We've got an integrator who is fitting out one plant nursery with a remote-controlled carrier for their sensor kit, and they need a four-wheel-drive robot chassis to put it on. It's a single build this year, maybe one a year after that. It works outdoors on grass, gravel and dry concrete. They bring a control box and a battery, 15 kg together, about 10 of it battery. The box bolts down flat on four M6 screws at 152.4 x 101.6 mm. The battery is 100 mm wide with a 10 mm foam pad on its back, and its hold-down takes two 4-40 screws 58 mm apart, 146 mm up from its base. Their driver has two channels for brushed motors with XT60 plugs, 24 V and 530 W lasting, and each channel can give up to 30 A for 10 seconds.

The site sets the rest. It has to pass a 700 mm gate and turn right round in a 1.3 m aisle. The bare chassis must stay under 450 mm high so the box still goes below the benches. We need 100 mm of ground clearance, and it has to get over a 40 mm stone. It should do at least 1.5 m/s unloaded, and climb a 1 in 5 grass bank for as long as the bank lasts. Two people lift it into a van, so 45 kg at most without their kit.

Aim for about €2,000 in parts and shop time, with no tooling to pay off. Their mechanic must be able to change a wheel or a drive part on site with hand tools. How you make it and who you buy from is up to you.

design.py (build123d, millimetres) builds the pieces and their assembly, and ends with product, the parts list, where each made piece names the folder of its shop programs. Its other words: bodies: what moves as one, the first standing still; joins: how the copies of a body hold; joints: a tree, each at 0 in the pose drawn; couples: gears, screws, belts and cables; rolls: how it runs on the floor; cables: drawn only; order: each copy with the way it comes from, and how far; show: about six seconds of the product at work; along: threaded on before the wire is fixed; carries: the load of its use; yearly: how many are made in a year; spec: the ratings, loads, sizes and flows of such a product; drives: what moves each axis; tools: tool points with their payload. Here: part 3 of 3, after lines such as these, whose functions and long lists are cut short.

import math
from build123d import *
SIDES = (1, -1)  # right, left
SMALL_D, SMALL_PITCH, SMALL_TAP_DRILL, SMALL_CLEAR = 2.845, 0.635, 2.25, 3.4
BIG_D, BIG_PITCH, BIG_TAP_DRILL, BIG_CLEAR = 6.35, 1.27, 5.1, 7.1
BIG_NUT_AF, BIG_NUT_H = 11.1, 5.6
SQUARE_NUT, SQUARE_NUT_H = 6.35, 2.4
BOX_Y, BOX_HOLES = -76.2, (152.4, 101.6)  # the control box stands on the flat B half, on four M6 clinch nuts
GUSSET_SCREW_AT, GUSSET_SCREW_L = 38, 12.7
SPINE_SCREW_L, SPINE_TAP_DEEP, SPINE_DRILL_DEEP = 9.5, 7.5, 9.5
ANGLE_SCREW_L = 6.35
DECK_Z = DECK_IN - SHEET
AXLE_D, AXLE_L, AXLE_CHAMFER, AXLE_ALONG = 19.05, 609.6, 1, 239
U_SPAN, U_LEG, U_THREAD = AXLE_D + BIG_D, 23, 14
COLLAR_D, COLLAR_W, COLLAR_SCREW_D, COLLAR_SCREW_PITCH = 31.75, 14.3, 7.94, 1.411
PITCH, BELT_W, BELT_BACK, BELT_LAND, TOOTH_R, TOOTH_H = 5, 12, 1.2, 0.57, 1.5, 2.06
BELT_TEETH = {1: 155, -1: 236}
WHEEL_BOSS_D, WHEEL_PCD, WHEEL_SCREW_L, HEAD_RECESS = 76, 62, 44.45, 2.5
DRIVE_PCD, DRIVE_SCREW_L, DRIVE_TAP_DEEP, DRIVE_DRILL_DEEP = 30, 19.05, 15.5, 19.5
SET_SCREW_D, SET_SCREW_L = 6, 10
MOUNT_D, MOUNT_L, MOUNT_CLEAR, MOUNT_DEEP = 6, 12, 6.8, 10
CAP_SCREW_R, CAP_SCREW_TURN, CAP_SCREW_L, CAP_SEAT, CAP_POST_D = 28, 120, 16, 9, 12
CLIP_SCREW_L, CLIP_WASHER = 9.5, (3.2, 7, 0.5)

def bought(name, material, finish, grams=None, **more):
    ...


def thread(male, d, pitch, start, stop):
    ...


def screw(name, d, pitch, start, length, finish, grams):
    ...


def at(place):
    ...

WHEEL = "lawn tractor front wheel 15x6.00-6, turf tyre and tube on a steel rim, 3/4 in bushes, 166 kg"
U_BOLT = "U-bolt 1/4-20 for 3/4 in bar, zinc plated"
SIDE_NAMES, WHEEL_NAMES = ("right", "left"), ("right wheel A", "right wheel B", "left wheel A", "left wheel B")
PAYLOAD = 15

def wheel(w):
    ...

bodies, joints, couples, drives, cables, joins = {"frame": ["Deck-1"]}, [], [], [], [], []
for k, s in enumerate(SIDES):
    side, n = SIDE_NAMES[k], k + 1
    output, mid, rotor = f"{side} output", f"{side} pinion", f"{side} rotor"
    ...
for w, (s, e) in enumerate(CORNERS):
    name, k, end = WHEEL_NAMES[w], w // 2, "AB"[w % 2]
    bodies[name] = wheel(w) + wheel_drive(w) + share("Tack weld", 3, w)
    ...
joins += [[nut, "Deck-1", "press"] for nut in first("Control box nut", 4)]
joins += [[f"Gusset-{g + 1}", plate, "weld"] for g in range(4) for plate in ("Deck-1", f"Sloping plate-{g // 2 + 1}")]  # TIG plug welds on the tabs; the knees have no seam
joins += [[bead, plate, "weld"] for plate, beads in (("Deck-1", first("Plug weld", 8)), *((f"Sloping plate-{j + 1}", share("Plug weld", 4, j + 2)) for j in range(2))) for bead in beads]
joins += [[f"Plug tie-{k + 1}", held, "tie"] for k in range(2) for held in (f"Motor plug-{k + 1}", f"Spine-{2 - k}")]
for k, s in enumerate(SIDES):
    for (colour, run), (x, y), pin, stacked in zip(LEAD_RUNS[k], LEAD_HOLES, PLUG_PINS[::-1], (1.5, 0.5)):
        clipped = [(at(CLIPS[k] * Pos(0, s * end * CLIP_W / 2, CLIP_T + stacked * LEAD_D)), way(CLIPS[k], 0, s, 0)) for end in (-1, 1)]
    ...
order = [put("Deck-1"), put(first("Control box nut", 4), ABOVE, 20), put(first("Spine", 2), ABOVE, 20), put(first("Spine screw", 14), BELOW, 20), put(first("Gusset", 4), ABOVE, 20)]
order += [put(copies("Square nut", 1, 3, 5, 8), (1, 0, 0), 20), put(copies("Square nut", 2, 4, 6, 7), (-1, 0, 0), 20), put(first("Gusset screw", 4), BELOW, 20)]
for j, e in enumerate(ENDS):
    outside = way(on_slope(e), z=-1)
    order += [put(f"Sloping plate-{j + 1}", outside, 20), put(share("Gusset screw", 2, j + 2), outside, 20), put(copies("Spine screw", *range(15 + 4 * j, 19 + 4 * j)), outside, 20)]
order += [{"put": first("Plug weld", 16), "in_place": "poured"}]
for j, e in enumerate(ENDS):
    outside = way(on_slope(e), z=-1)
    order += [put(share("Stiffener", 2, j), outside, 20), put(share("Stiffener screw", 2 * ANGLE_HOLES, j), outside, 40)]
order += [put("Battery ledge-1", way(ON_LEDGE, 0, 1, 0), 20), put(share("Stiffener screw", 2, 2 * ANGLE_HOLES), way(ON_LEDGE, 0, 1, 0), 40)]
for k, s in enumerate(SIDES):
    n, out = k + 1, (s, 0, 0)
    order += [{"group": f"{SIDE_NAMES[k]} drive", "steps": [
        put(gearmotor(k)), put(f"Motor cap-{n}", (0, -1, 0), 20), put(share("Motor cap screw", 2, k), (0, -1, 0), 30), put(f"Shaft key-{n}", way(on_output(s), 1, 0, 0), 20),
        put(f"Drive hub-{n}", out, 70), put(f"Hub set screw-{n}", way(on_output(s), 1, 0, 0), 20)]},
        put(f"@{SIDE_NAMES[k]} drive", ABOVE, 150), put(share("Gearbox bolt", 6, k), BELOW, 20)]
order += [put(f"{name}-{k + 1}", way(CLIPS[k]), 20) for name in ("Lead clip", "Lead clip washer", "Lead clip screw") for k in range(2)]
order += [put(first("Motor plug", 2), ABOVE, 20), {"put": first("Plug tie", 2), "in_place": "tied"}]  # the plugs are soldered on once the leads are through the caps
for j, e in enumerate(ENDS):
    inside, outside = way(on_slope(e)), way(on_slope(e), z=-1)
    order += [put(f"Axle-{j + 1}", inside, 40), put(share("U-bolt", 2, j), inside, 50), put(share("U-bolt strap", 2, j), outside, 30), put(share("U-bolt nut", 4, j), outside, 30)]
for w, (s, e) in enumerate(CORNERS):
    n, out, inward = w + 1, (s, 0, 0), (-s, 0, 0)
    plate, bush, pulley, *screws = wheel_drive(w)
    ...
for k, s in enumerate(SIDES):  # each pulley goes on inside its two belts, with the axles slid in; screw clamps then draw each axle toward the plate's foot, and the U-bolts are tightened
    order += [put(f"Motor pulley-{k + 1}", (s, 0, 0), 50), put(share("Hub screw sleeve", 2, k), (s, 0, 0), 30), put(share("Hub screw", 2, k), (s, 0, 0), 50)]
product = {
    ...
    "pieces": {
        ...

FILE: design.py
        "Outer rim B": bought(WHEEL, "steel DC01", "#7d8287 paint", 510),
        "Inner rim": bought(WHEEL, "steel DC01", "black paint", 510),

        "Wheel hub": bought(WHEEL, "mild steel S235", "#8d9398 paint", 109),
        "Hub bush": bought(WHEEL, "sintered steel", "steel", 96),
        "Tyre valve": bought(WHEEL, "rubber", "black rubber", 7),
        "Grease nipple": bought(WHEEL, "steel", "zinc steel", 4),
        "Plug weld": bought("TIG filler rod ER4043, melted into a plug weld", "aluminium 4043", "aluminium"),
        "Tack weld": bought("TIG filler rod ER70S-2, melted into a tack weld", "mild steel S235", "black paint"),
        "Control box nut": {"bought": "CLINCH M6", "finish": "zinc steel"},
        "Thrust washer": bought("bronze thrust washer 3/4 x 1 1/4 x 1/16 in", "sintered bronze", "bronze", 6),
        "Axle collar": bought("set screw shaft collar 3/4 in", "steel", "blackened steel", 54, threads=[thread(False, COLLAR_SCREW_D, COLLAR_SCREW_PITCH, (AXLE_D / 2, 0, 0), (COLLAR_D / 2, 0, 0))]),
        "Collar set screw": screw("cup point set screw 5/16-18 x 1/4 in, thread lock", COLLAR_SCREW_D, COLLAR_SCREW_PITCH, 0, (COLLAR_D - AXLE_D) / 2, "blackened steel", 2),
        "U-bolt": bought(U_BOLT, "steel", "zinc steel", 21, threads=[thread(True, BIG_D, BIG_PITCH, (0, s * U_SPAN / 2, U_THREAD - U_LEG), (0, s * U_SPAN / 2, -U_LEG)) for s in SIDES]),
        "U-bolt strap": bought("mounting plate 1/8 in thick for a 1/4-20 U-bolt, 1 in centres", "steel", "zinc steel", 18),
        "U-bolt nut": bought("all-metal centre lock nut 1/4-20", "steel", "zinc steel", 3.3, threads=[thread(False, BIG_D, BIG_PITCH, (0, 0, 0), (0, 0, BIG_NUT_H))]),
        "Square nut": bought("square nut 4-40", "steel", "zinc steel", 0.6, threads=[thread(False, SMALL_D, SMALL_PITCH, (0, 0, 0), (0, 0, SQUARE_NUT_H))]),
        "Gusset screw": screw("countersunk socket screw 4-40 x 1/2 in, thread lock", SMALL_D, SMALL_PITCH, 2, GUSSET_SCREW_L, "zinc steel", 0.7),  # these and the spine's are locked after welding
        "Spine screw": screw("countersunk socket screw 4-40 x 3/8 in, thread lock", SMALL_D, SMALL_PITCH, 2, SPINE_SCREW_L, "zinc steel", 0.5),
        "Stiffener screw": screw("socket cap screw 4-40 x 1/4 in, thread lock", SMALL_D, SMALL_PITCH, 0, ANGLE_SCREW_L, "blackened steel", 0.6),
        # no liquid thread lock near the printed pulleys and caps: it would craze them
        "Pulley screw": screw("countersunk socket screw 1/4-20 x 1 3/4 in, self-locking with a nylon patch", BIG_D, BIG_PITCH, 19, WHEEL_SCREW_L, "blackened steel", 11),
        "Hub screw": screw("socket cap screw 1/4-20 x 3/4 in, self-locking with a nylon patch", BIG_D, BIG_PITCH, 0, DRIVE_SCREW_L, "blackened steel", 7),
        "Hub screw sleeve": bought("steel compression limiter 6.5 x 8 x 6, zinc plated", "steel", "zinc steel", 0.8),
        "Gearbox bolt": screw("serrated hex flange bolt M6 x 12, class 8.8, zinc plated, DIN 6921", MOUNT_D, 1, 2, MOUNT_L, "zinc steel", 7.4),
        "Hub set screw": screw("cup point set screw M6 x 10, self-locking with a nylon patch", SET_SCREW_D, 1, 0, SET_SCREW_L, "blackened steel", 1.5),
        "Motor cap screw": screw("socket cap screw M4 x 16, self-locking with a nylon patch", 4, 0.7, 0, CAP_SCREW_L, "blackened steel", 2.4),
        "Shaft key": bought("parallel key DIN6885 A 6 x 6 x 28, steel C45", "steel C45", "bright steel", 7.5),
        **{f"{name} belt": bought(f"timing belt round-tooth 5 mm, high-torque, {BELT_W} wide, endless, {BELT_TEETH[e] * PITCH} long, {BELT_TEETH[e]} teeth", "rubber", "black rubber", grams, flexible=True)
           for name, e, grams in (("Short", 1, 38), ("Long", -1, 58))},
        "Motor plug": bought("XT60 keyed power plug with sheath, 2 poles, 30 A lasting, 60 A peak", "PA6", "#e6c020 plastic", 8),
        "Plug tie": bought("cable tie 3.6 x 140, nylon, 180 N", "PA6", "black plastic", flexible=True),
        "Lead clip": bought("nylon P-clip 8 mm, 10 wide, M3, black", "PA6", "black plastic", 0.75, flexible=True),
        "Lead clip washer": {"bought": "ISO7089 M3", "finish": "zinc steel"},
        "Lead clip screw": screw("socket cap screw 4-40 x 3/8 in, self-locking with a nylon patch", SMALL_D, SMALL_PITCH, 0, CLIP_SCREW_L, "zinc steel", 0.7),
    },
    "bodies": bodies,
    "joins": joins,
    "joints": joints,
    "couples": couples,
    "drives": drives,
    "rolls": {"along": [0, 1, 0], "wheels": [[WHEEL_NAMES[w], wheel(w)[0]] for w in range(4)], "driven_by": WHEEL_NAMES[0]},
    "tools": [{"on": "Deck-1", "at": at(Pos(0, BOX_Y, DECK_Z)), "payload_kg": PAYLOAD}],
    "carries": [{"on": ["Deck-1"], "newtons": 10 * PAYLOAD, "way": [0, 0, 1]}],  # in use it presses on the deck's outer face, toward the axles
    "cables": cables,
    "order": order,
    "show": [{"move": {f"{side} output": turn for side in SIDE_NAMES}, "seconds": seconds} for turn, seconds in ((900, 2.5), (-360, 2.5), (0, 1))],
    "spec": {"grams": 38000, "volts": 24, "watts": 530, "use": "outdoor"},
}
